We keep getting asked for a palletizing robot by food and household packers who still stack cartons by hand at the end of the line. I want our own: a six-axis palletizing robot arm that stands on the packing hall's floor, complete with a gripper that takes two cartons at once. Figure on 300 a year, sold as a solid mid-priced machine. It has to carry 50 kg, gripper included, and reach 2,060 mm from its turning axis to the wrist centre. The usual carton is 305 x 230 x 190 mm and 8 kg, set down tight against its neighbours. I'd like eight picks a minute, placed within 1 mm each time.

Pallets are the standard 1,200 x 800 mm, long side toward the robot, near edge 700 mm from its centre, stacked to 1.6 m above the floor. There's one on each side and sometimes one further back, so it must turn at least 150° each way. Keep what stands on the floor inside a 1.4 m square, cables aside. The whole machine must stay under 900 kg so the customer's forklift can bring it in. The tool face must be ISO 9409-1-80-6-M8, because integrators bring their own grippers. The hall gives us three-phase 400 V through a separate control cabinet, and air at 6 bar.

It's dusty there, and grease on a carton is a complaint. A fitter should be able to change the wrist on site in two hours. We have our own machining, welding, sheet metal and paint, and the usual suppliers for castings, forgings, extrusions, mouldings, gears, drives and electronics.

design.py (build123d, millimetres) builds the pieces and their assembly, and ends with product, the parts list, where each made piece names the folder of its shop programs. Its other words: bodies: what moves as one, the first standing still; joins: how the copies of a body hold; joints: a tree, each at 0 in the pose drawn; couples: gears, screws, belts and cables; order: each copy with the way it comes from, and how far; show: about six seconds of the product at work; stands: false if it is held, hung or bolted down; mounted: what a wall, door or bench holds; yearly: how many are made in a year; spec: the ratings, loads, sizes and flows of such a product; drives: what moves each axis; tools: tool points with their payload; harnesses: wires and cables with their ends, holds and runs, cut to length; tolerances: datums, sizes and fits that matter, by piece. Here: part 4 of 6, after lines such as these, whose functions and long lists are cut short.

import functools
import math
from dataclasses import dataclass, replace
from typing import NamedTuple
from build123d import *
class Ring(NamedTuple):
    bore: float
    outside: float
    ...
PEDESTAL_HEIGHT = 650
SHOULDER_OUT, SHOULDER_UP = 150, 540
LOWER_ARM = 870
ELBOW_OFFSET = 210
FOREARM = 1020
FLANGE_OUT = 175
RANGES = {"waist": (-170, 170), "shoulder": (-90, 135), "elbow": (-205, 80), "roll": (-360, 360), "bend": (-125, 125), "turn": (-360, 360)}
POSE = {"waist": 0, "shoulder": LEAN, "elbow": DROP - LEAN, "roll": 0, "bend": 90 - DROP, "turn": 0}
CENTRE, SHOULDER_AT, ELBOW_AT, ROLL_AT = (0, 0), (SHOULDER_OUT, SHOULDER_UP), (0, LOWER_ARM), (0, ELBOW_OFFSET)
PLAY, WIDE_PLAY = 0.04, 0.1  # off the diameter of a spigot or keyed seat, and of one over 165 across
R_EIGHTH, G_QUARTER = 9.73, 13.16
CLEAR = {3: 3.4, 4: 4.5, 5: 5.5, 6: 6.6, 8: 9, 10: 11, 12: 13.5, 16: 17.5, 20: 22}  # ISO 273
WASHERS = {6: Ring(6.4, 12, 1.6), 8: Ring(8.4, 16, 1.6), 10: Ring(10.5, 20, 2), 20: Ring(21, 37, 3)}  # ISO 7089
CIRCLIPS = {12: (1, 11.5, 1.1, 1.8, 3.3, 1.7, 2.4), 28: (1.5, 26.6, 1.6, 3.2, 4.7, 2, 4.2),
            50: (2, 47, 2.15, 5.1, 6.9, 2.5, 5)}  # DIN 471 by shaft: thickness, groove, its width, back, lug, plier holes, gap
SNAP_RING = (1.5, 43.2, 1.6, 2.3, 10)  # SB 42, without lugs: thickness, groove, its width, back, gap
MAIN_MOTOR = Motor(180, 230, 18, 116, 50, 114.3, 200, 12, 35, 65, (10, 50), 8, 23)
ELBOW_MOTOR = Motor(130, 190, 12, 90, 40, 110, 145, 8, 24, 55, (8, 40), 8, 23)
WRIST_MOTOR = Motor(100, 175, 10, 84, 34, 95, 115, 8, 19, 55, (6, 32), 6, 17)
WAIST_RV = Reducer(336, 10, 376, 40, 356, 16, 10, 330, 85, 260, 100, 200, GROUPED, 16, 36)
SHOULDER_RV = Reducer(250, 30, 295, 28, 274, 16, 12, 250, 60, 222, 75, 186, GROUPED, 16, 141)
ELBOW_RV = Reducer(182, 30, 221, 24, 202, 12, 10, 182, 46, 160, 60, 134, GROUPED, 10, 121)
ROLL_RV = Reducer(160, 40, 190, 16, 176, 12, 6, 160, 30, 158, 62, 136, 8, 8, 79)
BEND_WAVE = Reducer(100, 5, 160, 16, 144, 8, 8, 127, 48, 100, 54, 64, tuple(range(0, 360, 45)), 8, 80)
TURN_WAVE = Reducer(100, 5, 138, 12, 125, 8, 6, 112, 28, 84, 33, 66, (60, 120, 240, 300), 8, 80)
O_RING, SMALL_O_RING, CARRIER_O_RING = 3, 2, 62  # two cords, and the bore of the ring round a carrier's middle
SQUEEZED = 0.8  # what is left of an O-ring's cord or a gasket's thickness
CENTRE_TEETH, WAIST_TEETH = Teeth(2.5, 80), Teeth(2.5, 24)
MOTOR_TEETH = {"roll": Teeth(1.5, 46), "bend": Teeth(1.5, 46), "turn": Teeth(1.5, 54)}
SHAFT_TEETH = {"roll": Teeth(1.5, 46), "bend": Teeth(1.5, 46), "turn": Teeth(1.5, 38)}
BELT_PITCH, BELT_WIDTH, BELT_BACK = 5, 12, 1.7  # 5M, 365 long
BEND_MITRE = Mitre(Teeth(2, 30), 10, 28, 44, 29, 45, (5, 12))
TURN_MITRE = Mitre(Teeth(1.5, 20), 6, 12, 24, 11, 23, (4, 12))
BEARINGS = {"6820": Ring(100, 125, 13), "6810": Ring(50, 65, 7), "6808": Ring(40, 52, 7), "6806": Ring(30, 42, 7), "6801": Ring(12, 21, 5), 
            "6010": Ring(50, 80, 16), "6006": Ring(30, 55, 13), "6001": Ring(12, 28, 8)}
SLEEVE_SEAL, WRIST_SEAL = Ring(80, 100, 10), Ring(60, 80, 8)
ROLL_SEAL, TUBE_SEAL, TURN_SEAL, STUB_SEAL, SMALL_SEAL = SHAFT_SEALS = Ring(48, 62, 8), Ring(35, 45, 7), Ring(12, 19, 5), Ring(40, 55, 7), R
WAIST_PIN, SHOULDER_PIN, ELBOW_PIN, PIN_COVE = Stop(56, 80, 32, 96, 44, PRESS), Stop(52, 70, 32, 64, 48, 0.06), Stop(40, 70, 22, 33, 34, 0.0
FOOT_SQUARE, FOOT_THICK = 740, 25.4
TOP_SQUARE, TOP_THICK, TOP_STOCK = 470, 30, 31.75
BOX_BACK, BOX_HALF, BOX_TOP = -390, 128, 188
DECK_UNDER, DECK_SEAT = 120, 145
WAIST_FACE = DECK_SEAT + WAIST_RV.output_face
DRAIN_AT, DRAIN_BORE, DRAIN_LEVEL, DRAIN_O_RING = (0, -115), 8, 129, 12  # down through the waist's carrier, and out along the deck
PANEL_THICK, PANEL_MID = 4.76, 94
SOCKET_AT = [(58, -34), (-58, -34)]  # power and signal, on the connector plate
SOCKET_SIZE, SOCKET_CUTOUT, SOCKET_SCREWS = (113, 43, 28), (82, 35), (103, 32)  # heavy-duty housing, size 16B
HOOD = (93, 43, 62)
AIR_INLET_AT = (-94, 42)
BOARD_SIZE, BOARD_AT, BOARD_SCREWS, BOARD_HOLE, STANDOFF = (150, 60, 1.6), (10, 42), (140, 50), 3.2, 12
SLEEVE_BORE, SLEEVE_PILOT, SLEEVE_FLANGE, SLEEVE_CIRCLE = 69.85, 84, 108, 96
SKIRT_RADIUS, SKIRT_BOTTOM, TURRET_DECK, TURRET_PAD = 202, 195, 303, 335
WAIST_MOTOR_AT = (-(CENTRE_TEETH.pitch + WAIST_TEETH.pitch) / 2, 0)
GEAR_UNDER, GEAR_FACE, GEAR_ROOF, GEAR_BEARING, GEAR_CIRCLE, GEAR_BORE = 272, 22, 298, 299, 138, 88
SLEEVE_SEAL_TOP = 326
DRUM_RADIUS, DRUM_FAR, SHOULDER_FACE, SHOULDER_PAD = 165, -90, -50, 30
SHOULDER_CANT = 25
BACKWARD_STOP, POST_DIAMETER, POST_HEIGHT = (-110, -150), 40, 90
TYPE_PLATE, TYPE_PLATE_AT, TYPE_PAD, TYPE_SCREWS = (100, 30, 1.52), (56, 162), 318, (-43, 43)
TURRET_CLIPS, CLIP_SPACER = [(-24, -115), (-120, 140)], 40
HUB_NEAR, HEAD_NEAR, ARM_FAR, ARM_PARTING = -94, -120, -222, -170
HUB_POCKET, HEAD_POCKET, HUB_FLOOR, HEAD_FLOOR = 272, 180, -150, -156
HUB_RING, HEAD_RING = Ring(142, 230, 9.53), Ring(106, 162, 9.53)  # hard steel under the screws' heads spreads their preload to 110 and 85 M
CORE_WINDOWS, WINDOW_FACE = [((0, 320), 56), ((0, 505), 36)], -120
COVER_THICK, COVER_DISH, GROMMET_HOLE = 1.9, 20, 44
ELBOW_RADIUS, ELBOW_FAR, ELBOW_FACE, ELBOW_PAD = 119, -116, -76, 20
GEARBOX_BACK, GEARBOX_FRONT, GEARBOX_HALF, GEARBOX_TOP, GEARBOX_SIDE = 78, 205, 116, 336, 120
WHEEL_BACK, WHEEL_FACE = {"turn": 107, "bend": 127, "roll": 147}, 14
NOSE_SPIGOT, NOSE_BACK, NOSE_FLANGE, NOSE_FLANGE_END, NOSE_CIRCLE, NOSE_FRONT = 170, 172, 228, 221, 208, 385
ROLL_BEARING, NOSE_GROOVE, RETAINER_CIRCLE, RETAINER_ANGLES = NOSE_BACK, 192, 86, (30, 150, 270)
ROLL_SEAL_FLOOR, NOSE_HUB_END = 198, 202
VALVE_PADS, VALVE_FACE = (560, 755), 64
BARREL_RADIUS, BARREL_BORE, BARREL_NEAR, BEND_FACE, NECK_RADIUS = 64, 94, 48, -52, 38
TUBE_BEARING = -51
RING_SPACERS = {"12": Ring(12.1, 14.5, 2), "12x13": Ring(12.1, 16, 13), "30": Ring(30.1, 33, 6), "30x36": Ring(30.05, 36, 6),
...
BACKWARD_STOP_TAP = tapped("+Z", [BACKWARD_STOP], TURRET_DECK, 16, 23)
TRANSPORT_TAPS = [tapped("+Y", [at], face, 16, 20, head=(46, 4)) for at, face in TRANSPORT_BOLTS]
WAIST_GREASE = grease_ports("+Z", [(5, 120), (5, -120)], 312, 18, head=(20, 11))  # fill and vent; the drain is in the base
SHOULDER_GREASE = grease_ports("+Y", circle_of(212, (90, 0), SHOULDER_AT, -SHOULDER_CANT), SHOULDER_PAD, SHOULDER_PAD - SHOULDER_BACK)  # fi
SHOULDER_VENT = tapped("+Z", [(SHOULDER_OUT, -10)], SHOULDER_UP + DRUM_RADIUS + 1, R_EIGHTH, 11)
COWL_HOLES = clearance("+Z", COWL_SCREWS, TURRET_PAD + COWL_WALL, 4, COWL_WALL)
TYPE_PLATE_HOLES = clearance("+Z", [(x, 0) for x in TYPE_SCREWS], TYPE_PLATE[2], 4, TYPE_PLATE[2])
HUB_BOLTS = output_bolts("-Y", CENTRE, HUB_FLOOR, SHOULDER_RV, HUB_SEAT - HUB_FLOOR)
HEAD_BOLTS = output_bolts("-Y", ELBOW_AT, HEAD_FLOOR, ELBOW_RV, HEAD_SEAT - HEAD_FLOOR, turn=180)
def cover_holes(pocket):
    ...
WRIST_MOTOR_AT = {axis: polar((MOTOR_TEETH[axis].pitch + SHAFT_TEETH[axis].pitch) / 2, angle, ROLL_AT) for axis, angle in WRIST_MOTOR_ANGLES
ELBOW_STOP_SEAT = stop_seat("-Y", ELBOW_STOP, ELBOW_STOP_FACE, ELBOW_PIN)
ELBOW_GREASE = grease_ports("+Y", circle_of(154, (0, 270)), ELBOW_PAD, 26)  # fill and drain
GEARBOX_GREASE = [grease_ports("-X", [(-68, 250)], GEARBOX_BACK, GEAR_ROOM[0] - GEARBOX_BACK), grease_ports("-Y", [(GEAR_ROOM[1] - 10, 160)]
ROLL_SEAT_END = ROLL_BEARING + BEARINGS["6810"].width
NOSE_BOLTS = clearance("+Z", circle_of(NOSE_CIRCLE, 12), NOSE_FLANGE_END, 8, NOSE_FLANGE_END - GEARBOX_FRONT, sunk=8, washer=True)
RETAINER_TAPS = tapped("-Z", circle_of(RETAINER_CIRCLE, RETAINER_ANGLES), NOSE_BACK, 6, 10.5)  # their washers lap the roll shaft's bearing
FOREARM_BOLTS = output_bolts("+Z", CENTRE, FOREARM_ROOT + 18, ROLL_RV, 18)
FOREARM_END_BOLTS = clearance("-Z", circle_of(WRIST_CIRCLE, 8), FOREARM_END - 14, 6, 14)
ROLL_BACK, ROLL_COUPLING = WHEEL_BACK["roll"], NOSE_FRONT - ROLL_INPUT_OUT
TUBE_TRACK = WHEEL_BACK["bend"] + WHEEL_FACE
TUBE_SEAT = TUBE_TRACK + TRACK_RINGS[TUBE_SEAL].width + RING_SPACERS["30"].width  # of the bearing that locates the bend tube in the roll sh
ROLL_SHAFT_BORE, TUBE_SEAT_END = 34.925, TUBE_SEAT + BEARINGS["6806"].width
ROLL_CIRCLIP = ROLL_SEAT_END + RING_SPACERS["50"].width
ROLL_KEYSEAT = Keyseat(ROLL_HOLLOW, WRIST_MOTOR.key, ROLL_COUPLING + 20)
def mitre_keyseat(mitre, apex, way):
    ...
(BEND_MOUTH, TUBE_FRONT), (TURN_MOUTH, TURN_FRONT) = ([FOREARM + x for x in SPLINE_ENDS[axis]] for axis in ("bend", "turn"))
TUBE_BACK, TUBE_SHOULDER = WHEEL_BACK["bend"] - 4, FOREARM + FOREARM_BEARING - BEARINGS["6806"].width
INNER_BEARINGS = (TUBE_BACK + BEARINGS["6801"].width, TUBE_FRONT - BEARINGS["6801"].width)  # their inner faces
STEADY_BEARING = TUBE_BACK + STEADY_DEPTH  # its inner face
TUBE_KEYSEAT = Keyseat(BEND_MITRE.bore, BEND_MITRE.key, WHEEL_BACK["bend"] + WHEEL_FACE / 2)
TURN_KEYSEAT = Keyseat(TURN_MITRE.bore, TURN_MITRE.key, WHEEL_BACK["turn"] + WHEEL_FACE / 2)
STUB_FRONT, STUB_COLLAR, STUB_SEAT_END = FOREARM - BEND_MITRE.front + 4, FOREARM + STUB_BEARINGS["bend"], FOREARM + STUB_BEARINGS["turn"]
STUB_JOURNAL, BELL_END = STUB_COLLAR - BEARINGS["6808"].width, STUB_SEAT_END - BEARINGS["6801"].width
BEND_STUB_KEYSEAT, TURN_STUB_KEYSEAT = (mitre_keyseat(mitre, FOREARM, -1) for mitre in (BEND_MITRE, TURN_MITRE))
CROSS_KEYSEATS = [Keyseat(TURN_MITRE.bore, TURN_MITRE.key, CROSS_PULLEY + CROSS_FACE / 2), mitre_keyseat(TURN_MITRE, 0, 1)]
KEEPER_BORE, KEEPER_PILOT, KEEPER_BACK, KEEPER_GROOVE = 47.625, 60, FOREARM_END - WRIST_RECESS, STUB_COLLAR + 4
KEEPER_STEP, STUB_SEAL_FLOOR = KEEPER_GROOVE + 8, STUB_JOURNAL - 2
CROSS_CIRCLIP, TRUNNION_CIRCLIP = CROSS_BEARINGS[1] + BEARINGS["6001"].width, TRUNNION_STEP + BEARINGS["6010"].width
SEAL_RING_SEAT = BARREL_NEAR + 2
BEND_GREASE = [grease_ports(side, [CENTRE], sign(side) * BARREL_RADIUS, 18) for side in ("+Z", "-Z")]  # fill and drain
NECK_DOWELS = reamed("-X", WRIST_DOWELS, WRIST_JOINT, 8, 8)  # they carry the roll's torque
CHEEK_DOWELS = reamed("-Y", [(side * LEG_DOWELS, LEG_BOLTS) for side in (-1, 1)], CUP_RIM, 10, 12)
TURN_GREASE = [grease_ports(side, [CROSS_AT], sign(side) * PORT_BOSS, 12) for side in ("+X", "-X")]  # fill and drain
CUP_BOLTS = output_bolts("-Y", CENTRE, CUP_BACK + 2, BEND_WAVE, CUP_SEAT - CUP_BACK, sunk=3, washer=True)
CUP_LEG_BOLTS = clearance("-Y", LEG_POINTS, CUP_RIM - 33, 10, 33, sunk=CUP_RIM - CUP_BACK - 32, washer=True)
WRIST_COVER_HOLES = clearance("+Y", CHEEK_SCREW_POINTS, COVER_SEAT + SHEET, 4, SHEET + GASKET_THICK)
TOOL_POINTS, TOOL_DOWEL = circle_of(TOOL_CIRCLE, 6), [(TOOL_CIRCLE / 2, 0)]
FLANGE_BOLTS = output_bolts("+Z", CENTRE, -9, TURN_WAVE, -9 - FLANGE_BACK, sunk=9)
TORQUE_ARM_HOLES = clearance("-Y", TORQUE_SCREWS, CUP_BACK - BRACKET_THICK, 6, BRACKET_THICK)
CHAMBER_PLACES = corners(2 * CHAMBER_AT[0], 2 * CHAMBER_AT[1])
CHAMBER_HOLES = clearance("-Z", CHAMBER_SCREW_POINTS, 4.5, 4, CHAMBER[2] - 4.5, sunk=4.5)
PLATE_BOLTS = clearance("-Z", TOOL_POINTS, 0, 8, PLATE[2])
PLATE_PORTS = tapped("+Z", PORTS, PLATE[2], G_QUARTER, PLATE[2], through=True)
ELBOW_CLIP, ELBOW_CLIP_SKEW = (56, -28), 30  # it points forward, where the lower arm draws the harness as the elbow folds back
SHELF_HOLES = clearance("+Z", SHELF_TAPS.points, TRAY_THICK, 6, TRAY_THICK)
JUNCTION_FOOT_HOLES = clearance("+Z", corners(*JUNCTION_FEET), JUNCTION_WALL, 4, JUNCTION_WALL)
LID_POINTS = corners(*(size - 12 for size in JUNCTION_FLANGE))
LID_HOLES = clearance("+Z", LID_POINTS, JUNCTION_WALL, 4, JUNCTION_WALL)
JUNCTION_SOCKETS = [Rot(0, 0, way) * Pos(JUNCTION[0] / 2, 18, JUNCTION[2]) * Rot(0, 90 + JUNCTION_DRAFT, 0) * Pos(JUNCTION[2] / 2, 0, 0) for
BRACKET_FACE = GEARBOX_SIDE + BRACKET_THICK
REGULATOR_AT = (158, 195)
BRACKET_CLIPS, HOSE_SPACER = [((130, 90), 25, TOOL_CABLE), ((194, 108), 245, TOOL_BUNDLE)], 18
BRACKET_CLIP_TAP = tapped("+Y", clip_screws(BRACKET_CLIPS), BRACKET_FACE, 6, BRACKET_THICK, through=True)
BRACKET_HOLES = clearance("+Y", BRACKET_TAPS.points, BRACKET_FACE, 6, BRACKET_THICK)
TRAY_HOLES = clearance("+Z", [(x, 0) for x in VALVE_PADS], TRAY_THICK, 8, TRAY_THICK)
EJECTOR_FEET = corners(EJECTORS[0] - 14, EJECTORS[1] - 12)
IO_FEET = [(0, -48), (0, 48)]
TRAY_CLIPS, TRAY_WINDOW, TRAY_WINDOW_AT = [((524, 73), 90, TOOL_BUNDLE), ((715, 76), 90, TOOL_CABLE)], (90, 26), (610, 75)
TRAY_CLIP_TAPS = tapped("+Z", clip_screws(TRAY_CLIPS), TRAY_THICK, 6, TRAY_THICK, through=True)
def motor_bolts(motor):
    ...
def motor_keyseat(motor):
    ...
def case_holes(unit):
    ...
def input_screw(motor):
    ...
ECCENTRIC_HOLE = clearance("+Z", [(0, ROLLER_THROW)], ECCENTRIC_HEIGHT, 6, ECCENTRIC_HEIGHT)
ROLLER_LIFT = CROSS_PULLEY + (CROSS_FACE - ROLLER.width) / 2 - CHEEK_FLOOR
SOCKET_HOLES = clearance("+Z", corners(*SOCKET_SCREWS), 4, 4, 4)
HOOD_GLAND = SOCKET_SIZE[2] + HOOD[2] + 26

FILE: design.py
def make_base_plug():
    with BuildPart() as plug:
        top = SOCKET_SIZE[2] + HOOD[2]
        add(pad("+Z", CENTRE, (HOOD[0] - 4, HOOD[1] - 4), 7, SOCKET_SIZE[2], top, edge=5))
        add(spun([(0, top), (30, top), (30, top + 8), (26, top + 8), (28, HOOD_GLAND, 4), (0, HOOD_GLAND)]))
    return plug.part


REGULATOR_HOLES = clearance("+Z", [(0, -18), (0, 18)], 44, 4, 44)
REGULATOR_PORTS = [spot("-Y", (0, 24), -44), spot("+Y", (0, 24), 44)]


def make_regulator():
    with BuildPart() as regulator:
        with BuildSketch():
            RectangleRounded(44, 52, 4)
        extrude(amount=44)
        add(spun([(0, -72), (30, -72, 4), (32, -45), (38, -45), (38, -20), (38, 85, 12), (12, 85), (12, 98), (0, 98)], "X", (0, 27)))  # knob, bowl and drain
        add(rod("Y", (0, 24), 15, -44, 44))
        add(rod("Z", CENTRE, 26, 44, 56))  # gauge
        cut(REGULATOR_HOLES)
    return regulator.part


EJECTOR_HOLES = clearance("+Z", EJECTOR_FEET, 8, 4, 8, sunk=EJECTORS[2] + 30)
EJECTOR_BACK, EJECTOR_ROWS = -EJECTORS[0] / 2 - EJECTOR_TAIL, [(k - 1.5) * EJECTOR_PITCH for k in range(4)]
PORT_LEAN = (-28, 15, 0)  # the swivelling vacuum ports are set toward the near side and forward
VACUUM_PORTS = [Pos(EJECTOR_BACK + 16, y, 30) * Rot(*PORT_LEAN) * Pos(0, 0, 26) for y in EJECTOR_ROWS]
EJECTOR_INLET, EJECTOR_SOCKET = spot("-X", (EJECTORS[1] / 2 + 9, 22), 15), spot("+Z", (68, -14), EJECTORS[2] + 10)
SILENCER_TAP = tapped("+Y", [(-105, 44)], EJECTORS[1] / 2, G_QUARTER, 9)


def make_ejectors():
    (length, width, height), standing = EJECTORS, (Align.CENTER, Align.CENTER, Align.MIN)
    with BuildPart() as bank:
        Box(length, width, 30, align=standing)  # the manifold
        with BuildSketch(Plane.XZ) as side:
            Polygon((EJECTOR_BACK, 16), (length / 2 - 28, 16), (length / 2 - 28, height), (EJECTOR_BACK + 56, height), (EJECTOR_BACK + 42, 36), (EJECTOR_BACK, 36), align=None)
            fillet(side.vertices(), 3)
        extrude(amount=2 * EJECTOR_PITCH, both=True)
        with Locations([(0, y + EJECTOR_PITCH / 2, height - 6) for y in EJECTOR_ROWS[:3]]):  # the seams between the four ejectors
            Box(2 * length, 2, 6, align=standing, mode=Mode.SUBTRACT)
        for x, size, high in ((-72, 26, 20), (-42, 26, 20), (8, 56, 14)):  # on each a suction valve, a blow-off valve and a vacuum switch
            with BuildSketch(Plane.XY.offset(height)), Locations([(x, y) for y in EJECTOR_ROWS]):
                RectangleRounded(size, EJECTOR_PITCH - 5, 3)
            extrude(amount=high)
        with Locations((EJECTOR_SOCKET.position.X, 0, 0)):  # the terminal cover
            Box(26, width - 28, height, align=standing)
        add(rod("Y", SILENCER_TAP.points[0], 30, -width / 2, width / 2))  # the exhaust gallery
        add([port * rod("Z", CENTRE, 17, -26, 0) for port in VACUUM_PORTS])
        add([port * rod("Z", CENTRE, 15, -18, 0) for port in (EJECTOR_INLET, EJECTOR_SOCKET)])
        add(EJECTOR_INLET * rod("X", (0, -11), 12, -12, 0))  # the inlet is an elbow
        cut(EJECTOR_HOLES, SILENCER_TAP)
    return bank.part


UNION_INLETS = tapped("+X", corners(UNION_PITCH + 2, UNION_PITCH, (UNION_BLOCK_AT[1] + 8, sum(UNION_RING[1:]) / 2)), UNION_BLOCK_AT[0] + UNION_BLOCK[0] / 2, G_QUARTER, 9)
UNION_OUTLET_PLACES = [Rot(0, 0, angle) * spot("+X", (0, UNION_FOOT[1] / 2), UNION_FLAT) for angle in UNION_OUTLETS]
OUTLET_DEPTH = 9


def make_union_rotor():
    with BuildPart() as rotor:
        add(Turned(steps(-5, (TOOL_RECESS - 0.5, 0), UNION_FOOT, (UNION_CORE, UNION_HEIGHT)), steps(-5, (20, UNION_HEIGHT - 6), (TOOL_RECESS, UNION_HEIGHT), inside=True)).solid())
        port = spun([(0, 5), (21, 5), (21, 0), (G_QUARTER, 0), (G_QUARTER, -OUTLET_DEPTH), (0, -OUTLET_DEPTH)])
        add([place * port for place in UNION_OUTLET_PLACES], mode=Mode.SUBTRACT)
        cut(clearance("-Z", TOOL_POINTS, 0, 8, UNION_HEIGHT))
    return rotor.part


def make_union_ring():
    (diameter, bottom, top), (pin, high, reach) = UNION_RING, TORQUE_PIN
    with BuildPart() as ring:
        with BuildSketch(Plane.XY.offset(bottom)):
            Circle(diameter / 2)
            with Locations(UNION_BLOCK_AT):
                RectangleRounded(*UNION_BLOCK, 2)
            Circle((UNION_CORE + WIDE_PLAY) / 2, mode=Mode.SUBTRACT)
        extrude(amount=top - bottom)
        add(Rot(0, 0, -UNION_SKEW) * rod("Y", (0, high), pin, 2 - diameter / 2, -reach))
        cut(UNION_INLETS)
    return ring.part


def make_silencer():
    with BuildPart() as silencer:
        add(spun([(0, -7), (G_QUARTER, -7), (G_QUARTER, 0), (24, 0), (24, 6), (44, 6, 3), (44, 58, 8), (0, 58)]))
    return silencer.part


IO_HOLES = clearance("+Z", IO_FEET, IO_BLOCK[2], 4, IO_BLOCK[2])
IO_SOCKETS = [spot("+Z", (0, y), IO_BLOCK[2] + 10) for y in (22, -22)]


def make_io_block():
    with BuildPart() as block:
        with BuildSketch():
            RectangleRounded(*IO_BLOCK[:2], 6)
        extrude(amount=IO_BLOCK[2])
        fillet(block.faces().sort_by(Axis.Z)[-1].edges(), 3)
        add([socket * rod("Z", CENTRE, 14, -10, 0) for socket in IO_SOCKETS])
        cut(IO_HOLES)
    return block.part


def make_carton():
    with BuildPart() as carton:
        Box(*CARTON, align=(Align.CENTER, Align.CENTER, Align.MAX))
        fillet(carton.edges(), 3)
    return carton.part


# ======== The links' frames, as the robot stands
BASE = Pos(0, 0, PEDESTAL_HEIGHT) * Rot(0, 0, 180)
TURRET = BASE * Rot(0, 0, POSE["waist"])
ARM = TURRET * Pos(SHOULDER_OUT, 0, SHOULDER_UP) * Rot(0, POSE["shoulder"], 0)
ELBOW = ARM * Pos(0, 0, LOWER_ARM) * Rot(0, POSE["elbow"], 0)
ROLL = ELBOW * spot("+X", ROLL_AT)
WRIST = ELBOW * Pos(FOREARM, 0, ELBOW_OFFSET)
HAND = WRIST * Rot(0, POSE["bend"] - 90, 0)
TOOL = HAND * spot("-Z", CENTRE, -FLANGE_OUT)
GRIPPER = HAND * Pos(0, 0, PLATE_UNDER)
UNION = GRIPPER * Pos(0, 0, PLATE[2])
UNION_STATOR = UNION * Rot(0, 0, UNION_SKEW)
PANEL = BASE * Plane((BOX_BACK, 0, PANEL_MID), (0, -1, 0), (-1, 0, 0)).location
SHELF = ELBOW * Pos(0, 0, GEARBOX_TOP)
BOX = SHELF * Pos(JUNCTION_AT, 0, SHELF_DECK)
REGULATOR = ELBOW * spot("+Y", REGULATOR_AT, BRACKET_FACE)
TRAY = ELBOW * Pos(0, 0, ELBOW_OFFSET + VALVE_FACE)
GUIDE = TRAY * Pos(*GUIDE_AT) * Rot(0, 0, GUIDE_WAY)
BANK, IO = TRAY * Pos(*EJECTORS_AT, TRAY_THICK), TRAY * Pos(*IO_BLOCK_AT, TRAY_THICK)

PLACES, BODIES, JOINS, JOINTS, COUPLES, MOTORS, SCREWS = {}, {"base": []}, [], [], [], {}, set()


def up(height):
    return Pos(0, 0, height)


def xyz(place, *at):
    return [round(v, 4) for v in (place * Pos(*at) if at else place).position]


def way(place, x=0, y=0, z=1):
    return [round(v, 7) for v in (place * Pos(x, y, z)).position - place.position]


def put(piece, body, places, travel=0):
    """Places copies of a piece on a body. Gives the step that brings them from so far along their own z."""
    places, known = places if isinstance(places, list) else [places], PLACES.setdefault(piece, [])
    names = [f"{piece}-{len(known) + k + 1}" for k in range(len(places))]
    known += places
    BODIES.setdefault(body, []).extend(names)
    return {"put": names, **({"from": way(places[0], z=math.copysign(1, travel)), "travel": abs(travel)} if travel else {})}


def last(piece):
    return f"{piece}-{len(PLACES[piece])}"


def joined(step, other, how):
    JOINS.extend([name, other, how] for name in step["put"])
    return step


def together(*parts):
    return {**parts[0], "put": [name for step in parts for name in step["put"]]}


def group(name, parts, place, travel):
    """Built aside, then brought from so far along the z of that place."""
    return [{"group": name, "steps": parts}, {"put": ["@" + name], "from": way(place, z=math.copysign(1, travel)), "travel": abs(travel)}]


def screws(body, frame, holes, length, lift=0, size=None, travel=0):
    size = size or next(screw for screw, hole in CLEAR.items() if hole == holes.size)
    SCREWS.add((size, length))
    return put(f"Screw M{size}x{length}", body, [frame * place for place in holes.places(lift)], travel or length + size)


def sideways(step, place, ways):
    """The same step for copies that are lifted out and then taken aside, each along its way (x, y) in that place."""
    return [{"put": [name for name, its in zip(step["put"], ways) if its == aside], "path": [[v * step["travel"] for v in step["from"]], way(place, *aside, 0)]}
            for aside in dict.fromkeys(ways)]


def washered(body, frame, holes, length, travel=0, ways=None):
    """Screws on washers; ways: as for sideways."""
    size = next(screw for screw, hole in CLEAR.items() if hole == holes.size)
    order = [put(f"Washer M{size}", body, [frame * place for place in holes.places()], travel or 20), screws(body, frame, holes, length, WASHERS[size].width, travel=travel)]
    return [moved for step in order for moved in sideways(step, frame, ways)] if ways else order


def greased(body, frame, *ports, inlet="Grease nipple"):
    """Closes a gear room's fill and drain."""
    fill, drain = (frame * place for holes in ports for place in holes.places())
    return [put(inlet, body, fill, 20), put("Grease plug", body, drain, 20)]


def key(body, frame, keyseat):
    return put("Key {}x{}".format(*keyseat.key), body, frame * keyseat.place(), 8)


def circlip(body, frame, shaft, face, side, travel=5):
    return put(f"Circlip {shaft}", body, frame * up(face - CIRCLIPS[shaft][0] * (side < 0)), travel * side)


def bearing(name, place, travel, shaft, housing):
    """shaft: the body and the copy that the inner ring is pressed on; housing: the body in which the outer ring slides home."""
    return together(joined(put(f"Bearing {name} inner", shaft[0], place, travel), shaft[1], "press"), put(f"Bearing {name} outer", housing, place))


def bonded(step, seat):
    """A bearing whose seat is a shaft that turns under a gear's force: retaining compound in the sliding fit keeps its outer ring from creeping."""
    JOINS.append([step["put"][-1], seat, "glue"])
    return step


def ring_spacer(body, size, level, travel, frame=ROLL):
    return put(f"Ring spacer {size}", body, frame * up(level), travel)


def shaft_seal(seal, body, housing, mouth, travel):
    """mouth: the place of its open side, with z toward the grease."""
    return joined(put(f"Shaft seal {seal.bore}", body, mouth * up(-seal.width), travel), housing, "press")


def track_ring(seal, shaft, place, travel):
    return joined(put(f"Track ring {seal.bore}", shaft[0], place, travel), shaft[1], "press")


def hard_stop(axis, body, frame, seat, casting):
    """A sleeved pin that is met just past the controller's limit."""
    face = frame * spot(seat.side, seat.at, seat.top)
    return [joined(put(axis + " stop pin", body, face, 90), casting, "press"), joined(put(axis + " stop sleeve", body, face * up(PIN_COVE), 100), axis + " stop pin-1", "press")]


def clip(body, place, bundle, length=12):
    """Its screw stays loose until the cable lies in it"""
    screw = clearance("+Z", [(clip_reach(bundle)[0], 0)], 2, 6, 2)
    return [put(f"Cable clamp {bundle}", body, place, 20), screws(body, place, screw, length)]


def hinge(name, on, moves, place):
    span = {"range": [end - POSE[name] for end in RANGES[name]]} if name in RANGES else {}
    JOINTS.append({"name": name, "type": "hinge", "on": on, "moves": moves, "at": xyz(place), "axis": way(place), **span})


def meshed(driver, teeth, follower, follower_teeth, contact):
    """Turns the follower about its z until a gap meets the driver's tooth at the contact. Gives its place and the ratio."""
    angles = [math.degrees(math.atan2(at.Y, at.X)) for at in ((gear.inverse() * Pos(contact)).position for gear in (driver, follower))]
    along = [Vector(way(gear, *polar(1, angle + 90), 0)) for gear, angle in zip((driver, follower), angles)]
    ratio = round(along[0].dot(along[1])) * teeth.count / follower_teeth.count
    return follower * Rot(0, 0, (angles[1] - ratio * angles[0] + 180 / follower_teeth.count) % (360 / follower_teeth.count)), ratio


def spur_mate(driver, teeth, follower, follower_teeth):
    return meshed(driver, teeth, follower, follower_teeth, (driver.position + follower.position) / 2)


def mitre_mate(driver, follower, mitre):
    return meshed(driver, mitre.teeth, follower, mitre.teeth, driver.position + Vector(way(driver)) + Vector(way(follower)))


def couple(follows, drive, ratio, follower, driver, **more):
    COUPLES.append({"follows": follows, "drive": drive, "ratio": ratio, "between": [follower, driver], **more})


def servo(axis, kind, motor, body, place, shaft, gear, end, length):
    """A motor with its gear keyed and screwed on, set into its pilot; end: the level that the end screw's washer or head bears on."""
    rotor, washer = axis + " rotor", "pinion" in gear
    parts = [together(put(kind + " motor", body, place), put(kind + " rotor", rotor, shaft)), key(rotor, shaft, motor_keyseat(motor)), put(gear, rotor, shaft, 80)]
    parts += [put(f"End washer M{motor.end_screw}", rotor, shaft * up(end), 10)] if washer else []
    parts += [screws(rotor, shaft, clearance("+Z", [CENTRE], end + END_WASHERS[motor.end_screw].width * washer, motor.end_screw, 5), length)]
    hinge(rotor, body, rotor, shaft)
    MOTORS[axis] = last(kind + " motor"), place, motor
    return [*group(axis + " motor", parts, place, -110), screws(body, place, motor_bolts(motor), {12: 35, 8: 25}[motor.bolt])]


END_WASHERS = {6: Ring(6.4, 25, 3), 8: Ring(8.4, 45, 4)}

O_RINGS = {"Waist": (WAIST_RV.spigot - 5, O_RING), "Shoulder": (SHOULDER_RV.spigot - 5, O_RING), "Elbow": (ELBOW_RV.spigot - 5, O_RING),  # bore, cord
           "Gearbox": (NOSE_SPIGOT - 5, O_RING), "Carrier": (CARRIER_O_RING, O_RING), "Sleeve": (SLEEVE_PILOT - 4, SMALL_O_RING),
           "Drain": (DRAIN_O_RING, SMALL_O_RING), "Neck": (KEEPER_PILOT - 4, SMALL_O_RING)}

# ---- The six axes
WAIST_UNIT = TURRET * spot("-Z", CENTRE, WAIST_FACE)
SHOULDER_UNIT, ELBOW_UNIT = TURRET * spot("-Y", SHOULDER_AT, SHOULDER_FACE), ELBOW * spot("-Y", CENTRE, ELBOW_FACE)
ROLL_UNIT, BEND_UNIT, TURN_UNIT = ROLL * up(NOSE_FRONT), WRIST * spot("-Y", CENTRE, BEND_FACE), HAND * spot("-Z", CENTRE, TURN_FACE)
hinge("waist", "base", "turret", BASE * up(WAIST_FACE))
hinge("shoulder", "turret", "lower arm", ARM * spot("+Y", CENTRE, SHOULDER_FACE))
hinge("elbow", "lower arm", "elbow housing", ELBOW * spot("+Y", CENTRE, ELBOW_FACE))
hinge("roll", "elbow housing", "forearm", ROLL_UNIT)
hinge("bend", "forearm", "wrist", WRIST * spot("+Y"))
hinge("turn", "wrist", "gripper", TURN_UNIT)

# ---- The wrist's gear trains, from the forearm's shafts outward. The mitres at the wrist centre form a differential:
# the controller adds the roll's angle to the bend motor, and the roll's and the bend's to the turn motor.
BEND_INPUT, BEND_MITRES = mitre_mate(WRIST * spot("-X"), WRIST * spot("-Y"), BEND_MITRE)
UPPER_CROSS, UPPER_MITRES = mitre_mate(WRIST * spot("-X"), WRIST * spot("+Y"), TURN_MITRE)
LOWER_CROSS = HAND * spot("+Y", CROSS_AT)
ECCENTRIC = HAND * spot("+Y", ROLLER_AT, CHEEK_FLOOR)
TURN_INPUT, LOWER_MITRES = mitre_mate(LOWER_CROSS, HAND * spot("-Z", CENTRE, CROSS_AT[1]), TURN_MITRE)
TURN_APEX = TURN_FACE - CROSS_AT[1]
for shaft, carrier, frame in (("centre gear", "turret", TURRET * up(GEAR_BEARING)), ("roll shaft", "elbow housing", ROLL * up(ROLL_BEARING)),
                              ("bend tube", "elbow housing", ROLL * spot("-Z", CENTRE, TUBE_SEAT_END)), ("bend input", "forearm", BEND_UNIT),
                              ("turn shaft", "elbow housing", ROLL * spot("-Z", CENTRE, INNER_BEARINGS[0])), ("upper cross shaft", "wrist", UPPER_CROSS * up(CROSS_BEARINGS[1])),
                              ("lower cross shaft", "wrist", LOWER_CROSS * up(CROSS_BEARINGS[1])), ("turn input", "wrist", TURN_UNIT), ("belt roller", "wrist", ECCENTRIC * up(ROLLER_LIFT))):
    hinge(shaft, carrier, shaft, frame)


def pedestal_steps():
    order = [put("Foot plate", "base", Location())]
    for piece, wall, first in (("Side wall", SIDE_WALL, 0), ("Corner wall", CORNER_WALL, 45)):
        for k in range(4):  # fillet welds, from outside
            lean = wall_lean(wall)
            place = Rot(0, 0, first + 90 * k) * Plane((wall[0], 0, FOOT_THICK), (0, 1, 0), (math.cos(lean), 0, math.sin(lean))).location
            order.append(joined(joined(put(piece, "base", place, 100), "Foot plate-1", "weld"), "Top plate-1", "weld"))
    JOINS.extend([f"Corner wall-{k + 1}", f"Side wall-{(k + j) % 4 + 1}", "weld"] for k in range(4) for j in (0, 1))
    top = up(PEDESTAL_HEIGHT - TOP_THICK)
    order += [put("Top plate", "base", top, 60), put("Floor anchor", "base", ANCHOR_HOLES.places(), 40)]
    for k, tie in enumerate(TIE_PLACES):
        parts = [put("Floor tie", "base", tie * Pos(1, 0, FOOT_THICK / 2)), joined(put("Tie lug", "base", tie * up(FOOT_THICK), 20), last("Floor tie"), "weld")]
        order += [*group(f"floor tie {k + 1}", parts, tie, 60), screws("base", tie * up(FOOT_THICK), LUG_HOLES, 25)]
    return [*order, joined(put("Dowel 16x40", "base", [top * place for place in TOP_DOWELS.places(-20)], 40), "Top plate-1", "press")]


def waist_steps():
    gear, sleeve = TURRET * up(GEAR_UNDER), BASE * up(DECK_SEAT)
    drive = [together(put("Waist reducer case", "turret", WAIST_UNIT), put("Waist reducer carrier", "base", WAIST_UNIT), put("Waist reducer input", "centre gear", WAIST_UNIT)),
             put("Waist O-ring", "turret", WAIST_UNIT * up(-5), -40),
             *group("centre gear", [put("Centre gear", "centre gear", gear), bearing("6820", TURRET * up(GEAR_BEARING), 30, ("centre gear", "Centre gear-1"), "turret")], gear, 40),
             screws("centre gear", gear, CENTRE_GEAR_HOLES, 20, travel=50),
             *group("cable sleeve", [put("Cable sleeve", "base", sleeve), put("Sleeve O-ring", "base", sleeve * up(5.3), 200), put("Sleeve liner", "base", sleeve, 210)], sleeve, -210),
             screws("base", sleeve, SLEEVE_HOLES, 16)]
    base = [put("Base", "base", BASE), *hard_stop("Waist", "base", BASE, BASE_STOP_SEAT, "Base-1"), put("Grease plug", "base", BASE * DRAIN_PORT.places()[0], 20),
            put("Drain O-ring", "base", BASE * Pos(*DRAIN_AT, (DRAIN_RING_SEAT + DECK_SEAT) / 2), 20)]
    turret = [put("Turret", "turret", TURRET), joined(put("Sleeve seal", "turret", TURRET * spot("-Z", CENTRE, SLEEVE_SEAL_TOP), 140), "Turret-1", "press"),
              *group("waist reducer", drive, WAIST_UNIT, 160), screws("turret", WAIST_UNIT, case_holes(WAIST_RV), 60),
              *group("base", base, BASE, -140), screws("base", BASE, BASE_CARRIER_BOLTS, 50),
              {**put("Cable cowl", "turret", TURRET), "path": [way(TURRET, z=10), way(TURRET, -300, 0, 0)]}, screws("turret", TURRET, COWL_HOLES, 12),
              put("Clamp spacer", "base", BASE * BASE_CLIP_TAP.places()[0], 20), *clip("base", BASE_CLAMP, TRUNK, 50),
              put("Earth stud", "base", EARTH_STUDS, 20)]
    motor = TURRET * spot("-Z", WAIST_MOTOR_AT, TURRET_PAD) * Rot(0, 0, 180)
    shaft, ratio = spur_mate(gear, CENTRE_TEETH, motor, WAIST_TEETH)
    couple("centre gear", "waist", WAIST_RV.ratio, "Waist reducer input-1", "Waist reducer carrier-1", unit=True)
    couple("waist rotor", "centre gear", ratio, "Waist pinion-1", "Centre gear-1")
    return [*turret, *servo("waist", "Main", MAIN_MOTOR, "turret", motor, shaft, "Waist pinion", WAIST_PINION.span[1], 20)]


def shoulder_steps():
    reducer = [together(put("Shoulder reducer case", "turret", SHOULDER_UNIT), put("Shoulder reducer carrier", "lower arm", ARM * spot("-Y", CENTRE, SHOULDER_FACE))),
               put("Shoulder O-ring", "turret", SHOULDER_UNIT * up(-5), -50), put("Carrier O-ring", "lower arm", SHOULDER_UNIT * up(SHOULDER_RV.output_face - SQUEEZED * O_RING / 2), 20)]
    motor = TURRET * spot("-Y", SHOULDER_AT, SHOULDER_PAD) * Rot(0, 0, -90 - SHOULDER_CANT)
    backward, plate = TURRET * BACKWARD_STOP_TAP.places()[0], TURRET * Pos(*TYPE_PLATE_AT, TYPE_PAD)
    couple("shoulder rotor", "shoulder", -SHOULDER_RV.ratio, "Shoulder input gear-1", "Shoulder reducer carrier-1", unit=True)
    return [*hard_stop("Shoulder", "turret", TURRET, FORWARD_STOP_SEAT, "Turret-1"), put("Post stud", "turret", backward * up(20), 30), put("Stop post", "turret", backward, 30),
            put("Stop buffer", "turret", backward * up(POST_HEIGHT), 30), put("Clamp spacer", "turret", TURRET * TURRET_CLIP_TAPS[0].places()[0], 20),
            *clip("turret", TURRET_CLAMPS[0], TRUNK, 50), *clip("turret", TURRET_CLAMPS[1], TURRET_BUNDLES[1]),
            *greased("turret", TURRET, WAIST_GREASE), *greased("turret", TURRET, SHOULDER_GREASE), put("Grease plug", "turret", TURRET * SHOULDER_VENT.places()[0], 20),
            *[screws("turret", TURRET, tap, 16, size=16) for tap in TRANSPORT_TAPS], put("Type plate", "turret", plate, 20), screws("turret", plate, TYPE_PLATE_HOLES, 8),
            *group("shoulder reducer", reducer, SHOULDER_UNIT, 100), screws("turret", SHOULDER_UNIT, case_holes(SHOULDER_RV), 50),
            {**put("Lower arm", "lower arm", ARM), "from": way(SHOULDER_UNIT), "travel": 60},
            put("Shoulder bolt ring", "lower arm", ARM * spot("-Y", CENTRE, HUB_FLOOR), 90), screws("lower arm", ARM, HUB_BOLTS, 60, HUB_RING.width),
            *servo("shoulder", "Main", MAIN_MOTOR, "turret", motor, motor, "Shoulder input gear", input_screw(MAIN_MOTOR).level, 25)]


def elbow_steps():
    carrier = ARM * spot("-Y", ELBOW_AT, ELBOW_FACE) * Rot(0, 0, 180)
    reducer = [together(put("Elbow reducer case", "elbow housing", ELBOW_UNIT), put("Elbow reducer carrier", "lower arm", carrier)),
               put("Elbow O-ring", "elbow housing", ELBOW_UNIT * up(-5), -50), put("Carrier O-ring", "lower arm", ELBOW_UNIT * up(ELBOW_RV.output_face - SQUEEZED * O_RING / 2), 20)]
    housing = [put("Elbow housing", "elbow housing", ELBOW), *group("elbow reducer", reducer, ELBOW_UNIT, 100), screws("elbow housing", ELBOW_UNIT, case_holes(ELBOW_RV), 45),
               *hard_stop("Elbow", "elbow housing", ELBOW, ELBOW_STOP_SEAT, "Elbow housing-1"),
               *greased("elbow housing", ELBOW, ELBOW_GREASE), *greased("elbow housing", ELBOW, *GEARBOX_GREASE)]
    motor = ELBOW * spot("-Y", CENTRE, ELBOW_PAD) * Rot(0, 0, 90)
    couple("elbow rotor", "elbow", ELBOW_RV.ratio, "Elbow input gear-1", "Elbow reducer carrier-1", unit=True)
    return [*group("elbow housing", housing, ELBOW_UNIT, -60),
            put("Elbow bolt ring", "lower arm", ARM * spot("-Y", ELBOW_AT, HEAD_FLOOR) * Rot(0, 0, 180), 90), screws("lower arm", ARM, HEAD_BOLTS, 45, HEAD_RING.width),
            *servo("elbow", "Elbow", ELBOW_MOTOR, "elbow housing", motor, motor, "Elbow input gear", input_screw(ELBOW_MOTOR).level, 25)]


def mitre_steps(piece, mitre, body, shaft, frame, opening):
    """A mitre gear comes in by the reducer's opening, and slides back onto its shaft."""
    slide = mitre.back - mitre.front + (22 if mitre is BEND_MITRE else 4)
    return [{**joined(put(piece, body, frame), shaft, "glue"), "path": [way(frame, z=-slide), way(opening, z=100)]},
            {"put": circlip(body, frame, mitre.bore, mitre.front, -1)["put"], "path": [way(frame, z=-slide + 10), way(opening, z=100)]}]


def cross_shaft_steps(body, frame, housing, casting):
    shaft = put("Cross shaft", body, frame)
    seat = (body, last("Cross shaft"))
    parts = [shaft, bearing("6001", frame * up(CROSS_BEARINGS[0]), -40, seat, housing), bearing("6001", frame * up(CROSS_BEARINGS[1]), 40, seat, housing),
             track_ring(SMALL_SEAL, seat, frame * up(TURN_MITRE.back), -30), ring_spacer(body, "12x13", CROSS_CIRCLIP, 35, frame), *[key(body, frame, keyseat) for keyseat in CROSS_KEYSEATS]]
    return [shaft_seal(SMALL_SEAL, housing, casting, frame * spot("-Z", CENTRE, CROSS_SEAL), -80), *group(body, parts, frame, 100),
            put("Bore circlip 28", housing, frame * up(CROSS_CIRCLIP), 40)]


def wave_steps(name, unit, mitre, place, output, apex, back, bodies):
    """A strain wave unit with the mitre gear on its input; bodies: of its case, output and input."""
    shaft = apex * up(-back)
    parts = [together(put(name + " reducer case", bodies[0], place), put(name + " reducer output", bodies[1], output), put(name + " wave generator", bodies[2], shaft)),
             key(bodies[2], apex, mitre_keyseat(mitre, 0, 1)), joined(put(name + " mitre", bodies[2], apex, -30), name + " wave generator-1", "glue"),
             circlip(bodies[2], apex, mitre.bore, mitre.front, -1)]
    return [*group(name.lower() + " reducer", parts, place, 60), screws(bodies[0], place, case_holes(unit), {8: 30, 6: 25}[unit.bolt])]


def belt_steps():
    """The belt runs dry in the near cheek, behind the cross shafts' lip seals."""
    upper, lower, outer = "upper cross shaft", "lower cross shaft", CROSS_PULLEY + CROSS_FACE
    return [joined(put("Cross pulley", upper, UPPER_CROSS * up(CROSS_PULLEY), 30), "Cross shaft-2", "glue"), circlip(upper, UPPER_CROSS, TURN_MITRE.bore, outer, 1),
            put("Cross belt", "wrist", HAND * spot("-Y", CENTRE, outer - (CROSS_FACE - BELT_WIDTH) / 2), -30),
            joined(put("Cross pulley", lower, LOWER_CROSS * spot("-Z", CENTRE, outer), -30), "Cross shaft-1", "glue"), circlip(lower, LOWER_CROSS, TURN_MITRE.bore, outer, 1),
            together(put("Roller eccentric", "wrist", ECCENTRIC, 30), put("Belt roller", "belt roller", ECCENTRIC * up(ROLLER_LIFT))), screws("wrist", ECCENTRIC, ECCENTRIC_HOLE, 30)]


def wrist_steps():
    """The wrist is a closed, greased unit of its own."""
    tube, inner, behind = ("bend tube", "Bend stub-1"), ("turn shaft", "Turn stub-1"), WRIST * spot("-X")
    turn_stub = [put("Turn stub", "turn shaft", ROLL), bonded(bearing("6801", ROLL * up(BELL_END), 110, inner, "bend tube"), "Bend stub-1")]
    stubs = [put("Bend stub", "bend tube", ROLL), *group("turn stub", turn_stub, ROLL, -170), bonded(bearing("6801", ROLL * up(STUB_FRONT - BEARINGS["6801"].width), 30, inner, "bend tube"), "Bend stub-1"),
             shaft_seal(SMALL_SEAL, *tube, ROLL * up(TURN_MOUTH + SMALL_SEAL.width), -50), bearing("6006", behind * up(-TUBE_BEARING), -60, tube, "forearm"),
             ring_spacer("bend tube", "30x36", FOREARM + TUBE_BEARING, 60), ring_spacer("turn shaft", "12", STUB_FRONT, 30),
             key("bend tube", ROLL, BEND_STUB_KEYSEAT), key("turn shaft", ROLL, TURN_STUB_KEYSEAT)]
    bend_mitre, bend_circlip = mitre_steps("Bend mitre", BEND_MITRE, *tube, behind, BEND_UNIT)
    sleeve = [put("Bearing sleeve", "forearm", ROLL), put("Neck O-ring", "forearm", ROLL * up(KEEPER_GROOVE + 1.3), 90)]
    body = [put("Wrist body", "wrist", HAND), *cross_shaft_steps("lower cross shaft", LOWER_CROSS, "wrist", "Wrist body-1"),
            *mitre_steps("Turn mitre", TURN_MITRE, "lower cross shaft", "Cross shaft-1", LOWER_CROSS, TURN_UNIT),
            *wave_steps("Turn", TURN_WAVE, TURN_MITRE, TURN_UNIT, TURN_UNIT, TURN_INPUT, TURN_APEX, ("wrist", "gripper", "turn input")),
            put("Tool flange", "gripper", TOOL, 20), screws("gripper", TOOL, FLANGE_BOLTS, 25), *greased("wrist", HAND, *TURN_GREASE),
            joined(put("Wrist seal", "wrist", HAND * spot("-Y", CENTRE, BARREL_NEAR + 4 + WRIST_SEAL.width), 30), "Wrist body-1", "press")]
    near, far = way(HAND, 0, 1, 0), way(HAND, 0, -1, 0)
    return [put("Wrist housing", "forearm", WRIST), joined(put("Seal ring", "forearm", UPPER_CROSS * up(SEAL_RING_SEAT), 50), "Wrist housing-1", "press"),
            {**bend_mitre, "path": [way(behind, z=-4.5), way(BEND_UNIT, z=100)]}, *group("wrist stubs", stubs, behind, 170), bend_circlip,
            *group("bearing sleeve", sleeve, behind, 110), bearing("6808", ROLL * up(STUB_JOURNAL), -30, tube, "forearm"),
            shaft_seal(STUB_SEAL, "forearm", "Bearing sleeve-1", ROLL * up(STUB_SEAL_FLOOR), -30),
            *mitre_steps("Turn mitre", TURN_MITRE, *inner, behind, BEND_UNIT),
            {**joined(put("Turn mitre", "upper cross shaft", UPPER_CROSS), "Cross shaft-2", "glue"), "path": [way(WRIST, 3, 2.5, 0), way(WRIST, 9, 0, 0), way(BEND_UNIT, z=110)]},
            *cross_shaft_steps("upper cross shaft", UPPER_CROSS, "forearm", "Wrist housing-1"), circlip("upper cross shaft", UPPER_CROSS, TURN_MITRE.bore, TURN_MITRE.front, -1),
            *wave_steps("Bend", BEND_WAVE, BEND_MITRE, BEND_UNIT, HAND * spot("-Y", CENTRE, BEND_FACE), BEND_INPUT, BEND_FACE, ("forearm", "wrist", "bend input")),
            *greased("forearm", WRIST, *BEND_GREASE, inlet="Grease plug"),
            *group("wrist body", body, UPPER_CROSS, 60), bearing("6010", UPPER_CROSS * up(TRUNNION_STEP), 60, ("forearm", "Wrist housing-1"), "wrist"),
            circlip("forearm", UPPER_CROSS, BEARINGS["6010"].bore, TRUNNION_CIRCLIP, 1), *belt_steps(),
            *[{**put(piece, "wrist", HAND), "from": near, "travel": 20} for piece in ("Wrist gasket", "Wrist cover")], screws("wrist", HAND, WRIST_COVER_HOLES, 12),
            joined(put("Dowel 10x24", "wrist", [HAND * place for place in CHEEK_DOWELS.places(-CHEEK_DOWELS.depth)], 20), "Wrist body-1", "press"),
            {**put("Wrist cheek", "wrist", HAND), "from": far, "travel": 80}, *washered("wrist", HAND, CUP_BOLTS, 25), *washered("wrist", HAND, CUP_LEG_BOLTS, 55)]


def forearm_steps():
    """The three nested shafts close the gearbox. Roll reducer, forearm and wrist slide on from the front, and each comes off again with the gearbox shut."""
    tube, inner, rear = ("bend tube", "Bend tube-1"), ("turn shaft", "Turn shaft-1"), lambda level: ROLL * spot("-Z", CENTRE, level)
    turn_shaft = [put("Turn shaft", "turn shaft", ROLL), bearing("6801", ROLL * up(INNER_BEARINGS[1]), 50, inner, "bend tube"), circlip("turn shaft", ROLL, TURN_MITRE.bore, TUBE_FRONT, 1, 35)]
    shafts = [put("Bend tube", "bend tube", ROLL), *group("turn shaft", turn_shaft, ROLL, 800), bearing("6701", ROLL * up(STEADY_BEARING - BEARINGS["6701"].width), -190, inner, "bend tube"),
              shaft_seal(TURN_SEAL, *tube, rear(INNER_BEARINGS[0] + 1), 40), bonded(bearing("6801", ROLL * up(TUBE_BACK), -30, inner, "bend tube"), "Bend tube-1"),
              bearing("6806", ROLL * up(TUBE_SHOULDER), 80, tube, "forearm")]
    roll_shaft = [put("Roll shaft", "roll shaft", ROLL), bearing("6810", ROLL * up(ROLL_BEARING), 240, ("roll shaft", "Roll shaft-1"), "elbow housing"),
                  ring_spacer("roll shaft", "50", ROLL_SEAT_END, 240), circlip("roll shaft", ROLL, BEARINGS["6810"].bore, ROLL_CIRCLIP, 1)]
    parts = [put("Roll housing", "elbow housing", ROLL), shaft_seal(ROLL_SEAL, "elbow housing", "Roll housing-1", rear(ROLL_SEAL_FLOOR - ROLL_SEAL.width), 40),
             *group("roll shaft", roll_shaft, ROLL, -250),
             *sideways(put("End washer M6", "elbow housing", [ROLL * place for place in RETAINER_TAPS.places()], 2), ROLL, circle_of(160, RETAINER_ANGLES)),
             screws("elbow housing", ROLL, RETAINER_TAPS, 12, END_WASHERS[6].width, size=6, travel=40), put("Gearbox O-ring", "elbow housing", ROLL * up(NOSE_GROOVE + 2), -60),
             *group("long shafts", shafts, ROLL, 300), bonded(bearing("6806", ROLL * up(TUBE_SEAT), -70, tube, "roll shaft"), "Roll shaft-1"),
             put("Snap ring 42", "roll shaft", ROLL * up(TUBE_SEAT - SNAP_RING[0]), -70),
             ring_spacer("bend tube", "30", TUBE_SEAT - RING_SPACERS["30"].width, -70), track_ring(TUBE_SEAL, tube, ROLL * up(TUBE_TRACK), -60),
             shaft_seal(TUBE_SEAL, "roll shaft", "Roll shaft-1", rear(ROLL_BACK), 60), ring_spacer("turn shaft", "12", WHEEL_BACK["turn"] + WHEEL_FACE, -30)]
    for axis, (body, shaft), mitre, keyseat in (("bend", tube, BEND_MITRE, TUBE_KEYSEAT), ("turn", inner, TURN_MITRE, TURN_KEYSEAT)):
        parts += [key(body, ROLL, keyseat), joined(put(axis.capitalize() + " wheel", body, ROLL * up(WHEEL_BACK[axis]), -45), shaft, "glue"),
                  circlip(body, ROLL, mitre.bore, WHEEL_BACK[axis], -1)]
    wrist = [*wrist_steps(), joined(put("Dowel 8x16", "forearm", [WRIST * place for place in NECK_DOWELS.places(-NECK_DOWELS.depth)], 20), "Wrist housing-1", "press")]
    order = [*group("roll housing", parts, ROLL, 130), *washered("elbow housing", ROLL, NOSE_BOLTS, 35, 300, circle_of(300, 12)),
             {"put": key("roll shaft", ROLL, ROLL_KEYSEAT)["put"], "path": [way(ROLL, 8, 0, 0), way(ROLL, z=60)]},
             together(put("Roll reducer case", "elbow housing", ROLL_UNIT, 590), put("Roll reducer output", "forearm", ROLL_UNIT), put("Roll reducer input", "roll shaft", ROLL_UNIT)),
             screws("elbow housing", ROLL_UNIT, case_holes(ROLL_RV), 30), put("Forearm", "forearm", ROLL, 480), *washered("forearm", ROLL, FOREARM_BOLTS, 30, 80, circle_of(300, 8)),
             *group("wrist", wrist, ROLL, 70), *washered("forearm", ROLL, FOREARM_END_BOLTS, 30, 31, circle_of(300, 8))]
    couple("roll shaft", "roll", -ROLL_RV.ratio, "Roll reducer input-1", "Roll reducer output-1", unit=True)
    couple("bend input", "bend", BEND_WAVE.ratio, "Bend wave generator-1", "Bend reducer output-1", unit=True)
    couple("bend tube", "bend input", BEND_MITRES, "Bend mitre-1", "Bend mitre-2")
    couple("turn input", "turn", -TURN_WAVE.ratio, "Turn wave generator-1", "Turn reducer output-1", unit=True)
    couple("lower cross shaft", "turn input", LOWER_MITRES, "Turn mitre-1", "Turn mitre-2")
    COUPLES.append({"follows": "upper cross shaft", "drive": "lower cross shaft", "between": ["Cross pulley-1", "Cross pulley-2"], "belt": "Cross belt-1"})
    COUPLES.append({"follows": "belt roller", "drive": "lower cross shaft", "between": ["Belt roller-1", "Cross pulley-2"], "belt": "Cross belt-1", "crossed": True})  # on the belt's back
    couple("turn shaft", "upper cross shaft", UPPER_MITRES, "Turn mitre-3", "Turn mitre-4")
    for axis, body, wheel_copy, sense, sockets in (("turn", "turn shaft", "Turn wheel-1", -1, 90), ("bend", "bend tube", "Bend wheel-1", -1, 0), ("roll", "roll shaft", "Roll shaft-1", 1, 0)):
        motor, end = ELBOW * spot("+X", WRIST_MOTOR_AT[axis], GEARBOX_BACK) * Rot(0, 0, sockets), PINIONS[axis].blank.outside[-1][1]
        shaft, ratio = spur_mate(ROLL, SHAFT_TEETH[axis], motor, MOTOR_TEETH[axis])
        order += servo(axis, "Wrist", WRIST_MOTOR, "elbow housing", motor, shaft, axis.capitalize() + " pinion", end, {"turn": 16, "bend": 25, "roll": 45}[axis])
        couple(axis + " rotor", body, sense * ratio, axis.capitalize() + " pinion-1", wheel_copy)
    return order


BASE_CLAMP = BASE * spot("-Z", BASE_CLIP, DECK_UNDER - CLIP_SPACER) * Rot(0, 0, -90)
EARTH_STUDS = [BASE * place for place in BASE_EARTH_TAP.places()]

TURRET_CLAMPS = [TURRET * Pos(*TURRET_CLIPS[0], TURRET_PAD + CLIP_SPACER) * Rot(0, 0, 180), TURRET * Pos(*TURRET_CLIPS[1], TURRET_DECK) * Rot(0, 0, 90)]
ELBOW_CLAMP = SHELF * Pos(*ELBOW_CLIP, TRAY_THICK) * Rot(0, 0, ELBOW_CLIP_SKEW)
BRACKET_CLAMPS = [ELBOW * spot("+Y", at, BRACKET_FACE + HOSE_SPACER * (bundle == TOOL_BUNDLE)) * Rot(0, 0, -turn) for at, turn, bundle in BRACKET_CLIPS]
TRAY_CLAMPS = [TRAY * Pos(*at, level) * Rot(0, 0, turn) * Rot(tilt, 0, 0) for (at, turn, _), level, tilt in zip(TRAY_CLIPS, (-CLIP_SPACER, TRAY_THICK), (180, 0))]
COVERS = [ARM * spot("+Y", at, ARM_FAR - COVER_DISH) for at in (CENTRE, ELBOW_AT)]
SOCKETS = [PANEL * Pos(*at, PANEL_THICK) for at in SOCKET_AT]
AIR_INLET = PANEL * Pos(*AIR_INLET_AT, PANEL_THICK)
BOARD = PANEL * Pos(*BOARD_AT, -STANDOFF) * Rot(0, 180, 0)
INLET_FITTINGS = [UNION_STATOR * place for place in UNION_INLETS.places()]
OUTLET_FITTINGS = [UNION * place * Rot(0, 0, turn) for place, turn in zip(UNION_OUTLET_PLACES, (175, 5, 5, 5))]
PLATE_FITTINGS = [GRIPPER * place * Rot(0, 0, turn) for place, turn in zip(PLATE_PORTS.places(), (170, 190, -140, -20))]


def dress_steps():
    board_screws = clearance("+Z", corners(*BOARD_SCREWS), BOARD_SIZE[2], 3, BOARD_SIZE[2])
    panel = [put("Connector plate", "base", PANEL), put("Base socket", "base", SOCKETS, 20), *[screws("base", socket, SOCKET_HOLES, 10) for socket in SOCKETS],
             put("Air inlet", "base", AIR_INLET, 30), put("Panel nut M16", "base", AIR_INLET * up(-PANEL_THICK - 4), -30),
             put("Standoff", "base", [BOARD * Pos(*at, -STANDOFF) for at in board_screws.points], 20), screws("base", PANEL, PANEL_BOARD_HOLES, 10),
             put("Encoder board", "base", BOARD, 20), screws("base", BOARD, board_screws, 6)]
    covers = []
    for piece, place, pocket in zip(("Shoulder cover", "Elbow cover"), COVERS, (HUB_POCKET, HEAD_POCKET)):
        covers += [put(piece, "lower arm", place, -30), screws("lower arm", place, cover_holes(pocket), 12), put("Harness grommet", "lower arm", place, -20)]
    covers += [joined(put(f"Core plug {d}", "lower arm", ARM * spot("+Y", at, WINDOW_FACE), 20), "Lower arm-1", "press") for at, d in CORE_WINDOWS]
    body, nuts = "elbow housing", [TRAY * spot(side, GUIDE_AT, level) * Rot(0, 0, 30) for side, level in (("+Z", TRAY_THICK), ("-Z", 0))]
    tray = [put("Valve tray", "forearm", TRAY), *group("tube guide", [put("Tube guide", "forearm", GUIDE), put("Nut M8", "forearm", nuts[0], -30)], GUIDE, 20), put("Nut M8", "forearm", nuts[1], 20),
            put("Clamp spacer", "forearm", TRAY * spot("-Z", TRAY_CLIP_TAPS.points[0]), 20), *clip("forearm", TRAY_CLAMPS[0], TOOL_BUNDLE, 50)]
    return [put("Box shelf", body, SHELF, 20), screws(body, SHELF, SHELF_HOLES, 16), *clip(body, ELBOW_CLAMP, BUNDLE, 8),
            put("Junction box", body, BOX, 20), screws(body, BOX, JUNCTION_FOOT_HOLES, 8),
            joined(put("Insert M4", body, [BOX * Pos(*at, JUNCTION[2]) for at in LID_POINTS], 20), "Junction box-1", "press"),
            *[step for place in JUNCTION_SOCKETS for step in (put("Box socket", body, BOX * place, 20),
              {**put("Panel nut M16", body, BOX * place * up(-JUNCTION_WALL - 4)), "path": [way(BOX * place, z=-15), way(BOX, z=100)]})],
            put("Junction lid", body, BOX * up(JUNCTION[2]), 20), screws(body, BOX * up(JUNCTION[2]), LID_HOLES, 10),
            {**put("Regulator bracket", body, ELBOW), "from": way(REGULATOR), "travel": 20}, screws(body, ELBOW, BRACKET_HOLES, 16),
            put("Filter regulator", body, REGULATOR, 20), screws(body, REGULATOR, REGULATOR_HOLES, 50), put("Hose spacer", body, ELBOW * BRACKET_CLIP_TAP.places()[1], 20),
            *[step for place, (*_, bundle), length in zip(BRACKET_CLAMPS, BRACKET_CLIPS, (8, 25)) for step in clip(body, place, bundle, length)],
            *group("valve tray", tray, TRAY, 70), screws("forearm", TRAY, TRAY_HOLES, 16),
            *clip("forearm", TRAY_CLAMPS[1], TOOL_CABLE, 8), put("Ejector bank", "forearm", BANK, 20), screws("forearm", BANK, EJECTOR_HOLES, 12, travel=80),
            put("Silencer", "forearm", BANK * SILENCER_TAP.places()[0], 20), put("Signal block", "forearm", IO, 20), screws("forearm", IO, IO_HOLES, 45),
            *covers, *group("connector plate", panel, PANEL, 60), screws("base", PANEL, PANEL_HOLES, 16)]


def robot_steps():
    """The arm is built and wired on an open stand, where its base is reached from below, and is then set on the pedestal."""
    arm = [*waist_steps(), *shoulder_steps(), *elbow_steps(), *forearm_steps(), *dress_steps()]
    outward = [(0, math.copysign(200, y)) for _, y in BASE_BOLT_POINTS]
    return [*group("robot", arm, BASE, 60), *washered("base", BASE, BASE_BOLTS, 60, ways=outward), put("Base plug", "base", SOCKETS, 40)]


def gripper_steps():
    parts = [put("Gripper plate", "gripper", GRIPPER)]
    for at in CHAMBER_PLACES:
        place = GRIPPER * Pos(*at, CHAMBER_UNDER)
        parts += [put("Chamber gasket", "gripper", place * up(CHAMBER[2]), -10), put("Vacuum chamber", "gripper", place, -10), screws("gripper", place, CHAMBER_HOLES, 35),
                  joined(put("Foam pad", "gripper", place * up(-PAD_THICK), -10), last("Vacuum chamber"), "glue")]
    union = [together(put("Union rotor", "gripper", UNION), put("Union ring", "wrist", UNION_STATOR)),
             *[put("Elbow fitting", "gripper", place, 20) for place in OUTLET_FITTINGS], put("Push fitting", "wrist", INLET_FITTINGS, 20)]
    parts += [put("Elbow fitting", "gripper", PLATE_FITTINGS, 20), *group("rotary union", union, UNION, 30)]
    cartons = [GRIPPER * Pos(side * (CARTON[0] / 2 + 1), 0, CHAMBER_UNDER - PAD_SQUEEZED) for side in (-1, 1)]
    return [joined(put("Dowel 8x20", "gripper", TOOL * Pos(*TOOL_DOWEL[0], -10), 20), "Tool flange-1", "press"), put("Gripper spacer", "gripper", TOOL, 30),
            *group("gripper", parts, TOOL, 40), *washered("gripper", GRIPPER, PLATE_BOLTS, 110),
            {**put("Torque arm", "wrist", HAND), "from": way(HAND, 0, -1, 0), "travel": 30}, screws("wrist", HAND, TORQUE_ARM_HOLES, 16), put("Carton", "gripper", cartons, -30)]


ORDER = [*pedestal_steps(), *robot_steps(), *gripper_steps()]


# ======== Wiring. The controller, with its six drives and the stop circuit that cuts them, stands in a cabinet of its own.
# Rails, all from the controller and fused there; each drive limits its motor's current and reads its winding thermistor through the encoder:
#   motor phases  400 V from each drive: 12 A waist and shoulder, 6 A elbow, 3.5 A each wrist motor; power cable, arm harness, M23 and M17 plugs
#   brakes        24 V, 1 A each, from each drive's brake output, off at a stop; in the same plugs
#   encoders      5 V, 0.6 A, and one data pair to each drive; signal cable, encoder board, screened pairs, M12 plugs
#   back-up       3.6 V, 0.2 mA, from the cell on the encoder board, behind a diode and 100 ohms; it is changed with the controller on
#   tool          24 V, 0.5 A, and CAN; signal cable, encoder board, box link, signal block; from there a core to each valve and vacuum switch
#   earth         from the power plug to a stud in the base, which stands bare on the pedestal's milled top, and to each motor
#   screens       each drain wire ends on the encoder board's screen net, which goes on to the signal cable's screen and to a second stud in the base
#   air           6 bar; inlet on the base, regulator on the elbow, ejectors on the forearm; one vacuum tube and one passage of the rotary union to each chamber
# The arm harness is drawn in from the elbow downward, through the loose covers, before the housings go on at its base end.
# Its fine-stranded torsion wires lie in a slack sleeve all the way, in which each twists by itself. Through the waist this runs in a plastic liner and under a cowl.
# They are clamped untwisted at the middle of each range.
MOTOR_LEADS = {"waist": (2.5, 12), "shoulder": (2.5, 12), "elbow": (1, 6), "roll": (0.75, 3.5), "bend": (0.75, 3.5), "turn": (0.75, 3.5)}  # mm2, amps
MOTOR_PINS = {"U": 1, "V": 2, "PE": 3, "BRAKE+": 4, "BRAKE-": 5, "W": 6}  # 5 + PE inserts, whose third place is the earth contact
PLUG_EXITS = {"elbow": (-1, 0, 0), "roll": (0, 0, 1), "bend": (0, 0, 1)}  # these angled plugs face the thick conduit that lies across the upper motors
BUS_CORES = {"SCREEN": "screen", "+24V": "red", "0V": "black", "CAN_H": "white", "CAN_L": "blue"}  # pins 1 to 5 of M12 A, to CiA 303-1
BUS_NETS = list(BUS_CORES)
SIGNAL_NETS = ["+5V", "GND", *(f"{axis.upper()}_{line}" for axis in RANGES for line in "AB"), *BUS_NETS[1:], "SCREEN", "SCREEN"]
VALVE_NETS = ["+24V", "0V", *(f"{signal}_{k}" for signal in ("SUCK", "BLOW", "HELD") for k in range(1, 5))]
VALVE_COLOURS = ["brown", "blue", "white", "green", "pink", "yellow", "black", "grey", "red", "violet", "grey-pink", "red-blue", "white-green", "brown-green"]
BUS_CABLE = "2x2x0.34 screened robot cable"
